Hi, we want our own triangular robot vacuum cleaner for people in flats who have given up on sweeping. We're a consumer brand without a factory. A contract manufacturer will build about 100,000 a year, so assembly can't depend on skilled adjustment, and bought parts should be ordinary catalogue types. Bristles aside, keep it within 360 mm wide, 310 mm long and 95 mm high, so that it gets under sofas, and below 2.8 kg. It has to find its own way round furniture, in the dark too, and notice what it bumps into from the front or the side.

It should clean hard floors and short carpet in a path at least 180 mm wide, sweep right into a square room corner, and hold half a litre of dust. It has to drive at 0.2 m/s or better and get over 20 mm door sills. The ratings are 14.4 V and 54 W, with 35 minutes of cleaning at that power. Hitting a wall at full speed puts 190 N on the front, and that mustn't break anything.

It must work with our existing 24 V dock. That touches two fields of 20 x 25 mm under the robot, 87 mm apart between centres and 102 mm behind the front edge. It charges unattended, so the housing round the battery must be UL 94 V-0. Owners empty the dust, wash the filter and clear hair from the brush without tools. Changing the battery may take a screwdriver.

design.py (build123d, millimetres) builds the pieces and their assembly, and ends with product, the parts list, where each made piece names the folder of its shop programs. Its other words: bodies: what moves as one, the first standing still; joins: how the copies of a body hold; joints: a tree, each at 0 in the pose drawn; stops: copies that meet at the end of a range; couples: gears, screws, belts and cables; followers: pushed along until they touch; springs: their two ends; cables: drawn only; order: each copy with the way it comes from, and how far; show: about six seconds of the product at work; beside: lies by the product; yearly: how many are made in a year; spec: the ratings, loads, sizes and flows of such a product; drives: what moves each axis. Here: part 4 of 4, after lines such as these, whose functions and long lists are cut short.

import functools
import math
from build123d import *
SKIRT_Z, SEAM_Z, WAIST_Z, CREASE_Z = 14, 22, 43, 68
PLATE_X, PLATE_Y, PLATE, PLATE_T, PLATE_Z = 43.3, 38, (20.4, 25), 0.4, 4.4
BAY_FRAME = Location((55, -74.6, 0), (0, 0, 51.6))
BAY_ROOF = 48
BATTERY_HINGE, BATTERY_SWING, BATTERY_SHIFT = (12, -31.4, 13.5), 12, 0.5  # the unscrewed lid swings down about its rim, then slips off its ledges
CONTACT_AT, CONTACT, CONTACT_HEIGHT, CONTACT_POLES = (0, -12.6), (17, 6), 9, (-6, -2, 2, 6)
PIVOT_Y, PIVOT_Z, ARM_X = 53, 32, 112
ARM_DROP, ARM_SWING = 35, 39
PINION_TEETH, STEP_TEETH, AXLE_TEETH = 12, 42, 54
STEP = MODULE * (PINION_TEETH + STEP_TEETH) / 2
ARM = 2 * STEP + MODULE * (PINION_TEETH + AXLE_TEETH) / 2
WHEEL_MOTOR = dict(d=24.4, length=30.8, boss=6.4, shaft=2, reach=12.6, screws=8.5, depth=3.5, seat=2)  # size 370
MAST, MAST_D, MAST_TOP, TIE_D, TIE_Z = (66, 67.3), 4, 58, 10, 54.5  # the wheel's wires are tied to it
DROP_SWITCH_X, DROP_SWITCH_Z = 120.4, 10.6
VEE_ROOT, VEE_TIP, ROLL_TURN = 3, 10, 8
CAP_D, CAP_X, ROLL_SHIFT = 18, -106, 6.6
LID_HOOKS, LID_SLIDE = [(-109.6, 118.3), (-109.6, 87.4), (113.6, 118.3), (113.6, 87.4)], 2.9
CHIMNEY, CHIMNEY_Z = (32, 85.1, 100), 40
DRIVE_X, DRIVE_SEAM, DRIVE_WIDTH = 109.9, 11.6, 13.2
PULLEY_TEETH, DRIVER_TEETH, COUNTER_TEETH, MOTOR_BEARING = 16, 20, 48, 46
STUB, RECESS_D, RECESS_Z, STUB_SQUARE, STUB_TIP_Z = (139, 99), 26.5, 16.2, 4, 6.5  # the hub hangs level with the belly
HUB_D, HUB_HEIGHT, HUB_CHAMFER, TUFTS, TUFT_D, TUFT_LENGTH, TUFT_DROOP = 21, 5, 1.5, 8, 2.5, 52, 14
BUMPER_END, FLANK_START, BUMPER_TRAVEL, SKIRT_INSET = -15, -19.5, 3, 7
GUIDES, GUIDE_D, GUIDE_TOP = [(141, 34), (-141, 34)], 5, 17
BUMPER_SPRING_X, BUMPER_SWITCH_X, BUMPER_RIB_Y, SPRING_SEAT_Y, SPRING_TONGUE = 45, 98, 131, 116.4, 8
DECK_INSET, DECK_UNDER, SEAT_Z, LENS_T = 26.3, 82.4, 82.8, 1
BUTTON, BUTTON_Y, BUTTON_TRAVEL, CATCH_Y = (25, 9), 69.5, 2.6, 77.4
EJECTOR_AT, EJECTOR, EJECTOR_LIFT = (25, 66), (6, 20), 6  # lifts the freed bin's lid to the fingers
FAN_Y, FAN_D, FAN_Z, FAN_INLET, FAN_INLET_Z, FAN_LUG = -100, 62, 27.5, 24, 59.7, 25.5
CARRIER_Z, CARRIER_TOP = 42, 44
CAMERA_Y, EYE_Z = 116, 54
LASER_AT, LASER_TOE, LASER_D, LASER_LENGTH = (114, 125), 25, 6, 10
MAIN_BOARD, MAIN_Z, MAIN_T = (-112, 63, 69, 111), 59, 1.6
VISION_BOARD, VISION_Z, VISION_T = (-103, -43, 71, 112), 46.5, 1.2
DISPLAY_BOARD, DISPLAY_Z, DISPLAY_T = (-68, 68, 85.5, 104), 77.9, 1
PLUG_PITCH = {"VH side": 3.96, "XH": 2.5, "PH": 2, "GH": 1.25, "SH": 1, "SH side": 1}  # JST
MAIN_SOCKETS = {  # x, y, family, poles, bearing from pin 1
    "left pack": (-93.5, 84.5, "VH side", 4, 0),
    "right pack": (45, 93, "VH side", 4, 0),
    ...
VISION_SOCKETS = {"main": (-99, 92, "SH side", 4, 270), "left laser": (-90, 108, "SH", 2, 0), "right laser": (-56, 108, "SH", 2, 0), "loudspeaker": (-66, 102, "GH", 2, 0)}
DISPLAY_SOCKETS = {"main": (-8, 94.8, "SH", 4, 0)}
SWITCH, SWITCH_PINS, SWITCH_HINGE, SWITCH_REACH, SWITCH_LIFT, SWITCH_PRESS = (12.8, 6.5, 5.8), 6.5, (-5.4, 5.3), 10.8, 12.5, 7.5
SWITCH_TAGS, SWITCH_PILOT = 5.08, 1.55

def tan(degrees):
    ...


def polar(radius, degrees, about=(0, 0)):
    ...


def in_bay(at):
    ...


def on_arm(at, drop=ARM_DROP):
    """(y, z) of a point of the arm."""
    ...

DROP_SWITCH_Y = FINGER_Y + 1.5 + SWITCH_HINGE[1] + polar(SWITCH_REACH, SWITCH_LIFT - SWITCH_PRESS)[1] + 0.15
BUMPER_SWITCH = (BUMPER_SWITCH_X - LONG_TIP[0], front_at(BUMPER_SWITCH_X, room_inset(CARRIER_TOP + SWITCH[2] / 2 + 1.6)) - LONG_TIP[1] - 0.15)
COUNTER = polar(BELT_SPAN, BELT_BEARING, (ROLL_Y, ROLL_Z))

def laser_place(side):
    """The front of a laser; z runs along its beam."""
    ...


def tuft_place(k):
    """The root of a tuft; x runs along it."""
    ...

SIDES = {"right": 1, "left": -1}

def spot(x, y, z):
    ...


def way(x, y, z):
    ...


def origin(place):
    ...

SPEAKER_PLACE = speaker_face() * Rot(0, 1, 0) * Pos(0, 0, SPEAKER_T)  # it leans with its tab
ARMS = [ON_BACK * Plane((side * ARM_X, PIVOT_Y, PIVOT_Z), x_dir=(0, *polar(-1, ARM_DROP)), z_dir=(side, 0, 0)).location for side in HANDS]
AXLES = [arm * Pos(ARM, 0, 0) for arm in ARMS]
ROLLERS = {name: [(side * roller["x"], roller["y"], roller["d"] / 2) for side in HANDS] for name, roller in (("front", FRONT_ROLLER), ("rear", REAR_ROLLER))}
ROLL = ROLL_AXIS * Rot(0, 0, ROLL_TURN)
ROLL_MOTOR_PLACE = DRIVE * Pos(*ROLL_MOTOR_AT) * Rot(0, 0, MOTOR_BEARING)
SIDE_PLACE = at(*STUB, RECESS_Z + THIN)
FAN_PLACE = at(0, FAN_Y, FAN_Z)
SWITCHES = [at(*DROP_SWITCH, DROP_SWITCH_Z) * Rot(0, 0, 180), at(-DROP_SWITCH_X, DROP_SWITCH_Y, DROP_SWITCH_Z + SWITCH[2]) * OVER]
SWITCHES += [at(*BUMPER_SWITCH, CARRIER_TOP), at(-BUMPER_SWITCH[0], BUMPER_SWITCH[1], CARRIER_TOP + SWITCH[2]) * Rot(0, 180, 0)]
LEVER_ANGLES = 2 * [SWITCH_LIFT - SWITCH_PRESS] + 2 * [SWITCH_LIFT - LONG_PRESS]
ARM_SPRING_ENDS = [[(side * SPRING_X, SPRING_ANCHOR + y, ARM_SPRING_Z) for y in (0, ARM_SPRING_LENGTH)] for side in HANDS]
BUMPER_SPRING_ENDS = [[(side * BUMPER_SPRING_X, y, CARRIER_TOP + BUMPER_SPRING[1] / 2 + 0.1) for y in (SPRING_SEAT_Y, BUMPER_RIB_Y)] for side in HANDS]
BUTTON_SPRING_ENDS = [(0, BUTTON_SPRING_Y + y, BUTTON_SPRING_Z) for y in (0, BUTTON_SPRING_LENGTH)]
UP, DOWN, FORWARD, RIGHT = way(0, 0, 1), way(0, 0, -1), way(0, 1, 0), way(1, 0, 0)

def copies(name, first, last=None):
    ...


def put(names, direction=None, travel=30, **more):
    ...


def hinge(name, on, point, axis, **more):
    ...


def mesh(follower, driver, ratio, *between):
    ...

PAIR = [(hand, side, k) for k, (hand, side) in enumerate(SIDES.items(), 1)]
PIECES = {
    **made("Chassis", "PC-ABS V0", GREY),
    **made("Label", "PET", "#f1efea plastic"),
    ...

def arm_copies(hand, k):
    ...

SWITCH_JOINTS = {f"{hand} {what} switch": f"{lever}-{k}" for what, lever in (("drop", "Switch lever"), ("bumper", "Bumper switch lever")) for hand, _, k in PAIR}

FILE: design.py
BODIES = {
    "frame": ["Chassis-1"],
    **{
        f"{hand} {name}": members
        for hand, _, k in PAIR
        for name, members in {
            "arm": arm_copies(hand, k),
            "wheel": [f"{name}-{k}" for name in ("Wheel", "Tyre", "Wheel screw", "Axle", "Axle gear", "Axle clip")],
            "second gear": [f"Second gear-{k}"],
            "first gear": [f"First gear-{k}"],
            "rotor": [f"Wheel motor shaft-{k}", f"Wheel pinion-{k}"],
            "front roller": [f"Front roller-{k}"],
            "rear roller": [f"Rear roller-{k}"],
        }.items()
    },
    "brush roll": ["Roll core-1", *copies("Roll blade", 1, 2), *copies("Bristle row", 1, 2), "Roll coupling-1", "Cap bearing outer ring-1", "Roll driver-1", "Bearing inner ring-1", "Cover bearing inner ring-1"],
    "counter gear": ["Counter gear-1", "Counter bush-1"],
    "roll rotor": ["Roll motor shaft-1", "Roll pinion-1"],
    "side brush": ["Side brush stub-1"],
    "fan": ["Impeller-1"],
    "bumper": ["Bumper-1", "Bumper skirt-1", "Bumper cap-1", "Camera window-1", "Right laser window-1", "Left laser window-1"],
    **{name: [lever] for name, lever in SWITCH_JOINTS.items()},
    "bin": ["Bin-1", "Inlet flap-1", "Inlet seal-1", "Outlet seal-1", "Filter frame-1", "Fine filter-1", "Filter-1", "Filter seal-1", "Lid seal-1", "Bin lid-1", "Bin magnet-1", "Tail magnet-1", "Button keeper-1", "Button spring-1"],
    "bin button": ["Bin button-1"],
    "ejector": ["Ejector pin-1"],
}

JOINS = [
    ["Label-1", "Chassis-1", "glue"],
    *[[name, "Chassis-1", "press"] for name in copies("Screw plug", 1, 5)],
    *[
        join
        for hand, _, k in PAIR
        for join in (
            [f"Charging plate-{k}", "Chassis-1", "stake"],
            [f"Front roller pin-{k}", "Chassis-1", "snap"],
            [f"Rear roller pin-{k}", "Chassis-1", "snap"],
            [f"Laser-{k}", "Optics carrier-1", "glue"],
            [f"{hand.title()} laser window-1", "Bumper-1", "glue"],
            [f"Axle bush-{k}", f"{hand.title()} gear case-1", "press"],
            [f"Cover bush-{k}", f"{hand.title()} gear cover-1", "press"],
            [f"Wheel pinion-{k}", f"Wheel motor shaft-{k}", "press"],
            [f"Wheel screw-{k}", f"Axle-{k}", "glue"],  # this and the motors' screws have thread lock, which a screwdriver undoes
            *[[name, f"Wheel motor-{k}", "glue"] for name in copies("Wheel motor screw", 2 * k - 1, 2 * k)],
            [f"Roll motor screw-{k}", "Roll motor-1", "glue"],
            [f"Cable tie-{k}", "Chassis-1", "tie"],
            [f"Battery contact-{k}", "Chassis-1", "snap"],
            [f"Tyre-{k}", f"Wheel-{k}", "overmould"],
            [f"Roll blade-{k}", "Roll core-1", "overmould"],
            [f"Bristle row-{k}", "Roll core-1", "glue"],
        )
    ],
    ["Roll coupling-1", "Roll core-1", "glue"],
    ["Cap bearing outer ring-1", "Roll core-1", "press"],
    ["Roll cap-1", "Cap bearing inner ring-1", "press"],
    ["Counter bush-1", "Counter gear-1", "press"],
    ["Cover bearing outer ring-1", "Belt cover-1", "press"],
    ["Roll driver-1", "Cover bearing inner ring-1", "press"],
    ["Roll pinion-1", "Roll motor shaft-1", "press"],
    ["Bearing outer ring-1", "Belt case-1", "press"],
    ["Roll driver-1", "Bearing inner ring-1", "press"],
    ["Roll lid-1", "Chassis-1", "snap"],  # four hooks carry it, two barbs keep it home
    ["Floor lip-1", "Roll lid-1", "glue"],
    *[[name, "Brush hub-1", "press"] for name in copies("Tuft", 1, TUFTS)],  # each is driven in under a wire anchor
    ["Brush magnet-1", "Brush hub-1", "glue"],
    *[[name, "Fan-1", "snap"] for name in copies("Fan mount", 1, 4)],
    ["Fan seal-1", "Fan-1", "glue"],
    ["Camera-1", "Optics carrier-1", "glue"],
    ["Loudspeaker-1", "Speaker seal-1", "glue"],
    ["Loudspeaker-1", "Chassis-1", "glue"],
    ["Bumper skirt-1", "Bumper-1", "weld"],
    ["Bumper cap-1", "Bumper-1", "weld"],
    ["Camera window-1", "Bumper-1", "glue"],
    ["Display lens-1", "Top shell-1", "glue"],
    ["Inlet seal-1", "Bin-1", "glue"],
    ["Outlet seal-1", "Bin-1", "glue"],
    ["Inlet flap-1", "Bin-1", "glue"],
    ["Inlet seal-2", "Top shell-1", "glue"],
    ["Outlet seal-2", "Top shell-1", "glue"],
    ["Filter seal-1", "Filter frame-1", "glue"],
    ["Lid seal-1", "Bin lid-1", "glue"],
    *[[name, "Display board-1", "glue"] for name in copies("Key pad", 1, 4)],
    ["Filter-1", "Filter frame-1", "press"],
    ["Bin lid-1", "Bin-1", "snap"],
    ["Bin magnet-1", "Bin lid-1", "glue"],
    ["Tail magnet-1", "Bin lid-1", "glue"],
    ["Tail magnet-2", "Top shell-1", "glue"],
    ["Button keeper-1", "Bin lid-1", "weld"],
]

JOINTS = [
    *[
        joint
        for (hand, side, k), arm in zip(PAIR, ARMS)
        for joint in (
            hinge(f"{hand} arm", "frame", origin(arm), way(-1, 0, 0), range=[0, ARM_SWING]),
            hinge(f"{hand} wheel", f"{hand} arm", origin(arm * Pos(ARM, 0, 0)), way(-1, 0, 0)),
            hinge(f"{hand} second gear", f"{hand} arm", origin(arm * Pos(2 * STEP, 0, 0)), way(-1, 0, 0)),
            hinge(f"{hand} first gear", f"{hand} arm", origin(arm * Pos(STEP, 0, 0)), way(-1, 0, 0)),
            hinge(f"{hand} rotor", f"{hand} arm", origin(arm), way(-1, 0, 0)),
            *[hinge(f"{hand} {name} roller", "frame", spot(*places[k - 1]), RIGHT) for name, places in ROLLERS.items()],
        )
    ],
    hinge("brush roll", "frame", origin(ROLL), RIGHT),
    hinge("counter gear", "frame", spot(DRIVE_X, *COUNTER), RIGHT),
    hinge("roll rotor", "frame", origin(ROLL_MOTOR_PLACE), RIGHT),
    hinge("side brush", "frame", origin(SIDE_PLACE), UP),
    hinge("fan", "frame", origin(FAN_PLACE), UP),
    {"name": "bumper", "type": "slide", "on": "frame", "moves": "bumper", "at": spot(0, BUMPER_RIB_Y, WAIST_Z), "axis": way(0, -1, 0), "range": [0, BUMPER_TRAVEL]},  # pushed from the side, it goes back along its vee windows
    *[
        hinge(name, "frame", origin(place * Pos(*SWITCH_HINGE, SWITCH[2] / 2)), list(-Plane(place).z_dir), range=[angle - SWITCH_LIFT, angle - 2])
        for name, place, angle in zip(SWITCH_JOINTS, SWITCHES, LEVER_ANGLES)
    ],
    {"name": "bin", "type": "slide", "on": "frame", "moves": "bin", "at": spot(0, 0, SEAT_Z), "axis": UP, "range": [0, 75], "after": {"bin button": BUTTON_TRAVEL}, "comes_out": True, "lifted": True, "holds_by": ["Bin button-1", "Top shell-1"]},
    {"name": "bin button", "type": "slide", "on": "bin", "moves": "bin button", "at": spot(0, BUTTON_Y, SEAT_Z), "axis": way(0, -1, 0), "range": [0, BUTTON_TRAVEL]},
    {"name": "ejector", "type": "slide", "on": "frame", "moves": "ejector", "at": spot(*EJECTOR_AT, SEAT_Z), "axis": UP, "range": [-0.5, EJECTOR_LIFT]},
]


def arm_steps(hand, side, k):
    outboard, inboard = way(side, 0, 0), way(-side, 0, 0)
    return [
        {"group": f"{hand} cover", "steps": [put(f"{hand.title()} gear cover-1"), put(f"Cover bush-{k}", inboard)]},
        {"group": f"{hand} wheel", "steps": [put(f"Wheel-{k}"), put(f"Tyre-{k}", in_place="poured")]},  # injected round the wheel
        {"group": f"{hand} axle", "steps": [put(f"Axle-{k}"), put(f"Axle gear-{k}", outboard), put(f"Axle clip-{k}", list(-Plane(AXLES[k - 1]).x_dir), 12)]},
        {
            "group": f"{hand} arm",
            "steps": [
                put(f"{hand.title()} gear case-1"),
                put(f"Axle bush-{k}", inboard),
                put(copies("Gear pin", 2 * k - 1, 2 * k), outboard),
                put([f"Wheel motor-{k}", f"Wheel motor shaft-{k}"], inboard, 50),
                put(copies("Wheel motor screw", 2 * k - 1, 2 * k), outboard),
                put(f"Wheel pinion-{k}", outboard),
                put(f"@{hand} axle", outboard),
                put(f"Second gear-{k}", outboard),
                put(f"First gear-{k}", outboard),
                put(f"@{hand} cover", outboard),
                put(copies("Gear case screw", 3 * k - 2, 3 * k), outboard),
                put(f"@{hand} wheel", inboard, 50),
                put(f"Wheel screw-{k}", inboard),
            ],
        },
        put([f"Switch-{k}", f"Switch lever-{k}"], UP, 70),
        put(f"Switch screw-{k}", UP, 70),
        put(f"@{hand} arm", UP, 110),
        put(f"{hand.title()} wheel housing-1", UP, 60),
        put(copies("Housing screw", 2 * k - 1, 2 * k), UP, 50),
        put(f"Outer housing screw-{k}", DOWN, 45),
        put(f"Arm spring-{k}", UP),
        put(f"Cable tie-{k}", in_place="tied"),
    ]


def battery_lid_step(hand, side):
    """Hooks first: the tilted lid goes up and outward onto its ledges, and swings shut."""
    (x, y), (dx, dy) = in_bay(BATTERY_HINGE), polar(BATTERY_SHIFT, BAY_FRAME.orientation.Z)
    swing = {"at": spot(side * x, y, BATTERY_HINGE[2]), "axis": list(Vector(way(-dx, -side * dy, 0)).normalized()), "angle": BATTERY_SWING}
    return {"put": [f"{hand.title()} battery lid-1"], "turn": swing, "path": [way(-side * dy, dx, -BATTERY_SHIFT), way(0, 0, -20)]}


def tuft_way(k):
    return list(Plane(tuft_place(k)).x_dir)


ORDER = [
    put("Chassis-1"),
    put(copies("Plate holder", 1, 2), DOWN),
    put(copies("Charging plate", 1, 2), DOWN),
    put(copies("Battery contact", 1, 2), DOWN, 60),
    {"group": "loudspeaker", "steps": [put("Loudspeaker-1"), put("Speaker seal-1", way(*Plane(SPEAKER_PLACE).z_dir), 12)]},
    put("@loudspeaker", way(*Plane(SPEAKER_PLACE).z_dir), 20),
    put(["Side brush motor-1", "Side brush stub-1"], UP, 70),
    put(copies("Side motor screw", 1, 2), DOWN),
    {
        "group": "roll drive",
        "steps": [
            put("Belt case-1"),
            put(["Bearing outer ring-1", "Bearing inner ring-1"], RIGHT),
            put("Counter pin-1", RIGHT),
            put(["Roll motor-1", "Roll motor shaft-1"], way(-1, 0, 0)),
            put(copies("Roll motor screw", 1, 2), RIGHT),
            put("Roll pinion-1", RIGHT),
            {"group": "counter gear", "steps": [put("Counter gear-1"), put("Counter bush-1", RIGHT)]},
            put("@counter gear", RIGHT),
            put("Roll driver-1", RIGHT),
            put("Belt-1", RIGHT),
            {"group": "belt cover", "steps": [put("Belt cover-1"), put(["Cover bearing outer ring-1", "Cover bearing inner ring-1"], way(-1, 0, 0))]},
            put("@belt cover", RIGHT),
            put(copies("Belt cover screw", 1, 2), RIGHT),
        ],
    },
    *[step for hand, side, k in PAIR for step in arm_steps(hand, side, k)],
    put("@roll drive", UP, 80),
    put("Drive screw-1", UP, 50),
    {"group": "fan", "steps": [put(["Fan-1", "Impeller-1"]), put(copies("Fan mount", 1, 4), DOWN, 10), put("Fan seal-1", UP)]},
    put("@fan", UP, 60),
    *[put(copies(name, 1, 4), UP, 60) for name in ("Fan sleeve", "Fan washer", "Fan screw")],
    put("Air channel-1", UP, 50),
    {
        "group": "optics",
        "steps": [
            put("Optics carrier-1"),
            put(["Camera-1", "Laser-1", "Laser-2"], UP),
            *[put([f"Bumper switch-{k}", f"Bumper switch lever-{k}"], UP) for k in (1, 2)],
            put(copies("Switch screw", 3, 4), UP),
            put("Vision board-1", UP),
            put(copies("Vision board screw", 1, 4), UP),
        ],
    },
    {"put": ["@optics"], "path": [way(0, 0, 1.5), way(-1, 0, 0), way(0, 0, 60)]},
    put(copies("Channel screw", 1, 3) + copies("Carrier screw", 1, 2), UP, 50),
    put("Main board-1", UP),
    put(copies("Main board screw", 1, 4), UP),
    put(copies("Bumper spring", 1, 2), FORWARD),
    {"group": "bumper", "steps": [put("Bumper-1"), put(["Camera window-1", "Right laser window-1", "Left laser window-1"], FORWARD), put("Bumper skirt-1", DOWN), put("Bumper cap-1", UP)]},
    {"put": ["@bumper"], "path": [way(0, 0, GUIDE_TOP - SKIRT_Z + 0.3), way(0, 9, 0), way(0, 0, 80)]},  # down ahead of the free springs, back against them, and onto its posts
    {
        "group": "top",
        "steps": [
            put("Top shell-1"),
            put(["Display lens-1", "Tail magnet-2"], UP),
            put("Inlet seal-2", FORWARD),
            put("Outlet seal-2", way(0, -1, 0)),
            put(["Ejector-1", "Ejector pin-1"], DOWN, 80),
            {"group": "display", "steps": [put("Display board-1"), put(copies("Key pad", 1, 4), UP)]},
            put("@display", DOWN, 80),
            put(copies("Display screw", 1, 2), DOWN, 80),
            put("Fan duct-1", DOWN, 80),
            put(copies("Duct screw", 1, 2), DOWN, 80),
        ],
    },
    {"group": "bin lid", "steps": [put("Bin lid-1"), put(["Bin magnet-1", "Tail magnet-1", "Bin button-1"], DOWN), put("Button spring-1", DOWN), put("Button keeper-1", DOWN), put("Lid seal-1", DOWN)]},
    {"group": "filter", "steps": [put("Filter frame-1"), put("Filter seal-1", UP), put("Fine filter-1", DOWN), put("Filter-1", DOWN)]},
    {
        "group": "top with bin",
        "steps": [
            put("Bin-1"),
            put("Inlet flap-1", UP, 60),
            put("Inlet seal-1", FORWARD),
            put("Outlet seal-1", way(0, -1, 0)),
            put("@filter", UP),
            put("@bin lid", UP),
            put("@top", DOWN, 80, aside={"Bin button-1": way(0, -BUTTON_TRAVEL, 0)}),
        ],
    },
    put("@top with bin", UP, 80),
    put("Right flank-1", way(0, -1, 0), 60),
    put("Left flank-1", way(0, -1, 0), 60),
    put(copies("Shell screw", 1, 5) + copies("Flank screw", 1, 4), DOWN, 70),
    put([*copies("Screw plug", 1, 5), "Label-1"], DOWN),
    *[
        step
        for hand, side, k in PAIR
        for name in ("Front", "Rear")
        for step in ({"group": f"{hand} {name.lower()} roller", "steps": [put(f"{name} roller-{k}"), put(f"{name} roller pin-{k}", RIGHT)]}, put(f"@{hand} {name.lower()} roller", DOWN))
    ],
    {
        "group": "roll",
        "steps": [
            put("Roll core-1"),
            put(copies("Roll blade", 1, 2), in_place="poured"),  # injected onto the core
            *[put(f"Bristle row-{k + 1}", way(0, *polar(1, ROLL_TURN + 180 * k))) for k in (0, 1)],
            put("Roll coupling-1", RIGHT),
            put(["Cap bearing outer ring-1", "Cap bearing inner ring-1"], way(-1, 0, 0)),
            put("Roll cap-1", way(-1, 0, 0)),
        ],
    },
    {"put": ["@roll"], "path": [way(-ROLL_SHIFT, 0, 0), way(0, 0, -45)]},
    {"group": "roll lid", "steps": [put("Roll lid-1"), put("Floor lip-1", DOWN)]},
    {"put": ["@roll lid"], "path": [way(0, LID_SLIDE, 0), way(0, 0, -20)]},
    put(copies("Battery pack", 1, 2), DOWN, 60),
    *[battery_lid_step(hand, side) for hand, side, _ in PAIR],
    put(copies("Battery lid screw", 1, 2), DOWN),
    {"group": "side brush", "steps": [put("Brush hub-1"), put("Brush magnet-1", [0, 0, -1]), *[put(f"Tuft-{k + 1}", tuft_way(k), 10) for k in range(TUFTS)]]},
    put("@side brush", [0, 0, 1]),
]


def cable(d, colour, *corners, end=None):
    """A wire through corners in the robot, rounded at each; end: the body, point and direction of a last, free bight."""
    points, through = [Vector(*spot(*corner)) for corner in corners], []
    ways = [(b - a).normalized() for a, b in zip(points, points[1:])]
    for point, a, b in zip(points[1:], ways, ways[1:]):
        reach = 3.4 * d * tan(a.get_angle(b) / 2)
        through += [["frame", list(point - a * reach), list(a)], ["frame", list(point + b * reach), list(b)]]
    through = [["frame", list(points[0]), list(ways[0])], *through, ["frame", list(points[-1]), list(ways[-1])], *([end] if end else [])]
    return {"d": d, "finish": f"{colour} rubber", "through": through}


def contacts(name):
    """The contacts of a board's socket, from pin 1 on."""
    board, socket = name.split(": ")
    sockets, z = {"main": (MAIN_SOCKETS, MAIN_Z + MAIN_T + 0.5), "vision": (VISION_SOCKETS, VISION_Z + VISION_T + 0.5), "display": (DISPLAY_SOCKETS, DISPLAY_Z - 0.5)}[board]
    x, y, family, poles, turn = sockets[socket]
    return [(*polar((k - (poles - 1) / 2) * PLUG_PITCH[family], turn, (x, y)), z) for k in range(poles)]


def loom(d, colours, starts, leave, corners, ends=None, z=None, bights=None):
    """Wires side by side: each leaves its terminal, follows the corners and comes down from height z into its contact, or ends in a bight."""
    wires, colours = [], colours.split()
    for k, (colour, start) in enumerate(zip(colours, starts)):
        shift = 0.9 * d * (k - (len(colours) - 1) / 2)
        path = [start, Vector(start) + Vector(leave) + Vector(leave).normalized() * shift, *[Vector(corner) + (shift, shift, shift) for corner in corners]]
        path += [(*ends[k][:2], z + shift), ends[k]] if ends else []
        wires.append(cable(d, colour, *path, end=bights and bights[k]))
    return wires


def over_bay(side, u, v, z):
    x, y = in_bay((u, v))
    return side * x, y, z


def pack_leads(hand, side):
    """AWG 16 for the current and AWG 22 for the thermistor, side by side through the bulkhead and over the wheel housing."""
    wires, z, entry, v = [], 76.3, MAIN_Z + MAIN_T + 4.9, CONTACT_AT[1]
    for k, (d, colour, u, (x, y, _)) in enumerate(zip((2.3, 1.7, 1.7, 2.3), ("black", "white", "white", "red"), CONTACT_POLES, contacts(f"main: {hand} pack"))):
        out = side * 2.2 * (k - 1.5)
        bay = [(u, v, BAY_ROOF + CONTACT_HEIGHT), (u, v, z), (18, -14 - out, z), (34, -4 - out, z), (56 + 0.35 * out, -4 - out, z)]
        run = [over_bay(side, *corner) for corner in bay]
        bend = [(run[-1][0], 44 + 0.7 * out, z), (x + 16, 62 + 0.7 * out, z), (x, 69, entry)] if side > 0 else [(run[-1][0], 28, z), (x, 54, entry)]
        wires.append(cable(d, colour, *run, *bend, (x, y, entry)))
    return wires


def wheel_leads(hand, side):
    """From the tie they hang in a bight to the motor, which turns with the arm."""
    plug = [[f"{hand} arm", spot(side * (ARM_X - WHEEL_MOTOR["length"] - 6), *on_arm((-8.8, 1.5 * (k - 2.5)))), way(side, 0, 0)] for k in range(6)]
    return loom(0.9, "yellow green black blue red white", contacts(f"main: {hand} wheel"), (0, 0, 9), [*([(64, 75.5, 70)] if side > 0 else []), (side * MAST[0], 62.5, 70), (side * MAST[0], 62.5, TIE_Z - 2)], bights=plug)


def plate_lead(side, colour, pin, z, *corners):
    x, end = side * PLATE_X, contacts("main: charge")[pin]
    return cable(1.4, colour, (x, PLATE_Y + PLATE[1] / 2 + 2, 10), (x, 63 + side, 10), (x, 63 + side, z), *corners, (*end[:2], z), end)


def drop_leads(hand, side, *corners):
    starts = [(side * (DROP_SWITCH_X + k * SWITCH_TAGS), DROP_SWITCH_Y + 5, DROP_SWITCH_Z + SWITCH[2] / 2) for k in (0, 1)]
    return loom(1, "blue black", starts, (0, 8, 0), corners, contacts(f"main: {hand} drop"), 69)


def laser_leads(hand, side, *corners):
    starts = [(laser_place(side) * Pos(0, k, -LASER_LENGTH - 0.5)).position for k in (-1.2, 1.2)]
    return loom(0.7, "red black", starts, (0, 0, 3.2), corners, contacts(f"vision: {hand} laser"), 57)


def bumper_leads(hand, side):
    starts = [(side * (BUMPER_SWITCH[0] - k * SWITCH_TAGS), BUMPER_SWITCH[1] - 4.6, CARRIER_TOP + 3.6) for k in (0, 1)]
    return loom(1, "yellow black", starts, (0, 0, 23), [], contacts(f"main: {hand} bumper"), 71)


def roll_leads(colour, pins, terminal, leave, *corners):
    """Two wires share each terminal's current."""
    starts = [Vector(terminal) + (0, k, 0) for k in (-0.7, 0.7)]
    return loom(1.5, f"{colour} {colour}", starts, leave, corners, contacts("main: roll")[pins], 75.6)

# Rails:   14.4 V, 4 A running and 9 A at most: two packs in series, through a 10 A fuse on the main board; a P-channel switch passes it on to the motors
#          3.3 V, 0.2 A, always on: an AP63203 that packs or dock feed through a diode each, so that the dock wakes a flat robot
#          5 V, 0.7 A, switched: an AP63205 for the encoders and the vision board, which makes its own 3.3 V, 0.4 A
#          Off, with motor rail and 5 V down, it takes 0.1 mA and waits for the start key or the dock
# Charge:  24 V from the two plates; an LT3652HV gives 0.18 A to flat packs, then 1.2 A up to 16.6 V
#          The controller reads each pack's voltage and thermistor, and bleeds the fuller pack with 55 mA
# Wheels:  a DRV8871 bridge each, limited to 1.1 A, which also brakes; six cores carry motor and Hall encoder
# Roll:    a CSD17578 switch with a shunt, behind a 1.5 A resettable fuse; 6 A at stall on full packs, on two wires and two 3 A contacts a pole
# Side brush: an AO3400 switch with a shunt, behind a 0.3 A resettable fuse; two cores
# The 12 V motors are pulsed down from the battery's voltage
# Fan:     its own driver, 2.1 A, behind a 3 A fuse; four cores carry supply, speed signal and tachometer
# Drop and bumper switches: inputs of the controller, two cores each, on COM and NO. The bin's Hall switch and the gyroscope sit on the main board
# Camera, lasers, loudspeaker: on the vision board, by a flat cable and two cores each; four cores link that board to the main board
# Display: four cores, with 200 mm of slack so that they are plugged in before the top shell is lowered
# Stop:    on the start key, a missing bin, or a drop switch that stays pressed for 1.5 s (a sill takes 0.7 s), the controller cuts the motor rail
CABLES = [
    *[wire for hand, side in SIDES.items() for leads in (pack_leads, wheel_leads, bumper_leads) for wire in leads(hand, side)],
    *loom(1.1, "red black blue yellow", [(-5, -68, FAN_Z + 3.7 + 1.2 * k) for k in range(4)], (-10, 0, 0), [(-45, -69.5, FAN_Z + 5.5), (-45, -69.5, 72.5), (-57, -69.5, 72.5), *[over_bay(-1, u, -2.5, 72.5) for u in (38, 52)], (-82.8, -20, 70.5), (-82.8, 45, 70.5)], contacts("main: fan"), 72),
    plate_lead(1, "red", 0, 68, (31, 59.8, 68), (15, 59.8, 68)),
    plate_lead(-1, "black", 1, 69.5),
    *drop_leads("right", 1, (118, 76, 24), (76, 76, 24), (76, 79, 69)),
    *drop_leads("left", -1, (-118, 76, 69)),
    *roll_leads("red", slice(2, 4), (68.1, 93.2, 70.1), (-9, 4, 0), (44, 107, 75.6)),
    *roll_leads("black", slice(0, 2), (69.5, 106.8, 57.8), (0, 0, 17.8), (30, 112, 75.6)),
    *loom(1.1, "black red", [(STUB[0] - 4.4 + k, STUB[1] - 14, 46.4) for k in (-1.5, 1.5)], (0, 0, 26.4), [(120, 78, 73), (80, 80, 73), (24, 80, 73)], contacts("main: side brush"), 73),
    *loom(0.8, "white green black red", [(VISION_BOARD[0], y, 49.2) for _, y, _ in contacts("vision: main")], (-16, 0, 0), [(-119, 92, 70)], contacts("main: vision"), 70),
    *loom(0.8, "white green black red", contacts("display: main"), (0, 0, -5.5), [(-24, 113, 72), (-64, 113, 72), (-64, 120.5, 72), (22, 120.5, 72), (22, 113, 72)], contacts("main: display"), 72),
    cable(0.4, "white", (0, CAMERA_Y - 1.5, EYE_Z), (0, 109.5, EYE_Z), (-38.5, 109.5, 52), (-38.5, 92, 49), (VISION_BOARD[1] - 2, 92, 48.7)),
    *laser_leads("right", 1, (100, 116, 57), (60, 114.5, 57), (20, 112.5, 57), (-40, 112.5, 57)),
    *laser_leads("left", -1),
    *loom(0.8, "red black", [(SPEAKER_PLACE * Pos(k, 7.3, -2.2)).position for k in (-1.2, 1.2)], (4, 4, 0), [over_bay(-1, 24, -13, 70), *[over_bay(-1, u, -7, 72.5) for u in (38, 52)], (-82.8, -22, 66), (-82.8, 0, 55), (-82.8, 66, 55)], contacts("vision: loudspeaker"), 57.8),
]

product = {
    "name": "RX9.2 robot vacuum cleaner",
    "yearly": 100000,
    "pieces": PIECES,
    "bodies": BODIES,
    "joins": JOINS,
    "joints": JOINTS,
    "stops": [
        *[{"joint": f"{hand} arm", "at": 0, "between": [f"{hand.title()} gear case-1", "Chassis-1"]} for hand in SIDES],
        *[{"joint": f"{hand} arm", "at": ARM_SWING, "between": [f"{hand.title()} gear case-1", f"{hand.title()} wheel housing-1"]} for hand in SIDES],
        *[{"joint": "bumper", "at": end, "between": ["Bumper skirt-1", "Chassis-1"]} for end in (0, BUMPER_TRAVEL)],
        *[{"joint": "bin button", "at": end, "between": ["Bin button-1", "Bin lid-1"]} for end in (0, BUTTON_TRAVEL)],
    ],
    "couples": [
        *[
            couple
            for hand, _, k in PAIR
            for couple in (
                mesh(f"{hand} second gear", f"{hand} wheel", -AXLE_TEETH / PINION_TEETH, f"Second gear-{k}", f"Axle gear-{k}"),
                mesh(f"{hand} first gear", f"{hand} second gear", -STEP_TEETH / PINION_TEETH, f"First gear-{k}", f"Second gear-{k}"),
                mesh(f"{hand} rotor", f"{hand} first gear", -STEP_TEETH / PINION_TEETH, f"Wheel pinion-{k}", f"First gear-{k}"),
            )
        ],
        {"follows": "counter gear", "drive": "brush roll", "between": ["Counter gear-1", "Roll driver-1"], "belt": "Belt-1"},
        mesh("roll rotor", "counter gear", -COUNTER_TEETH / PINION_TEETH, "Roll pinion-1", "Counter gear-1"),
    ],
    "followers": [
        *[
            {"joint": name, "between": [lever, cam], "toward": -1}
            for (name, lever), cam in zip(SWITCH_JOINTS.items(), ("Right gear case-1", "Left gear case-1", "Bumper-1", "Bumper-1"))
        ],
        {"joint": "ejector", "between": ["Ejector pin-1", "Bin lid-1"], "toward": 1},
    ],
    "springs": [
        *[{"copy": f"Arm spring-{k}", "from": ["frame", spot(*a)], "to": [f"{hand} arm", spot(*b)]} for (hand, _, k), (a, b) in zip(PAIR, ARM_SPRING_ENDS)],
        *[{"copy": f"Bumper spring-{k}", "from": ["frame", spot(*a)], "to": ["bumper", spot(*b)]} for k, (a, b) in enumerate(BUMPER_SPRING_ENDS, 1)],
        {"copy": "Button spring-1", "from": ["bin", spot(*BUTTON_SPRING_ENDS[0])], "to": ["bin button", spot(*BUTTON_SPRING_ENDS[1])]},
    ],
    "drives": [
        *[{"joint": f"{hand} wheel", "by": [f"Wheel motor-{k}", f"Wheel motor shaft-{k}"], "rated": 0.15, "peak": 0.6, "speed": 480, "brake": False} for hand, _, k in PAIR],
        {"joint": "brush roll", "by": ["Roll motor-1", "Roll motor shaft-1"], "rated": 0.036, "peak": 0.2, "speed": 9000, "brake": False},
        {"joint": "side brush", "by": ["Side brush motor-1", "Side brush stub-1"], "rated": 0.04, "peak": 0.15, "speed": 900, "brake": False},
        {"joint": "fan", "by": ["Fan-1", "Impeller-1"], "rated": 0.012, "peak": 0.02, "speed": 108000, "brake": False},
    ],
    "cables": CABLES,
    "order": ORDER,
    "beside": ["Brush hub-1", "Brush magnet-1", *copies("Tuft", 1, TUFTS)],
    "show": [
        {"move": {"right arm": ARM_DROP, "left arm": ARM_DROP}, "seconds": 1},
        {"move": {"right wheel": 360, "left wheel": 360, "brush roll": 1080, "side brush": 720, "fan": 2160}, "seconds": 2, "steady": True},
        {"move": {"bumper": BUMPER_TRAVEL, "brush roll": 1350, "side brush": 900, "fan": 2700}, "seconds": 0.5, "steady": True},
        {"move": {"bumper": 0, "right wheel": 540, "left wheel": 180, "brush roll": 2160, "side brush": 1440, "fan": 4320}, "seconds": 1.5, "steady": True},
        {"move": {"right arm": 0, "left arm": 0}, "seconds": 1},
    ],
    "spec": {
        "grams": 2500,
        "volts": 14.4,
        "watts": 54,
        "flows": [{"of": "air", "in": spot(20, CHIMNEY[1] + 5, CHIMNEY_Z - 4), "out": spot(0, FAN_Y - FAN_D / 2 - 2, FAN_Z + 12)}],
        "loads": [{"on": "Bumper-1", "newtons": 190, "way": way(0, -1, 0), "at": spot(0, 139, 30)}],  # a wall, met at full speed
    },
}
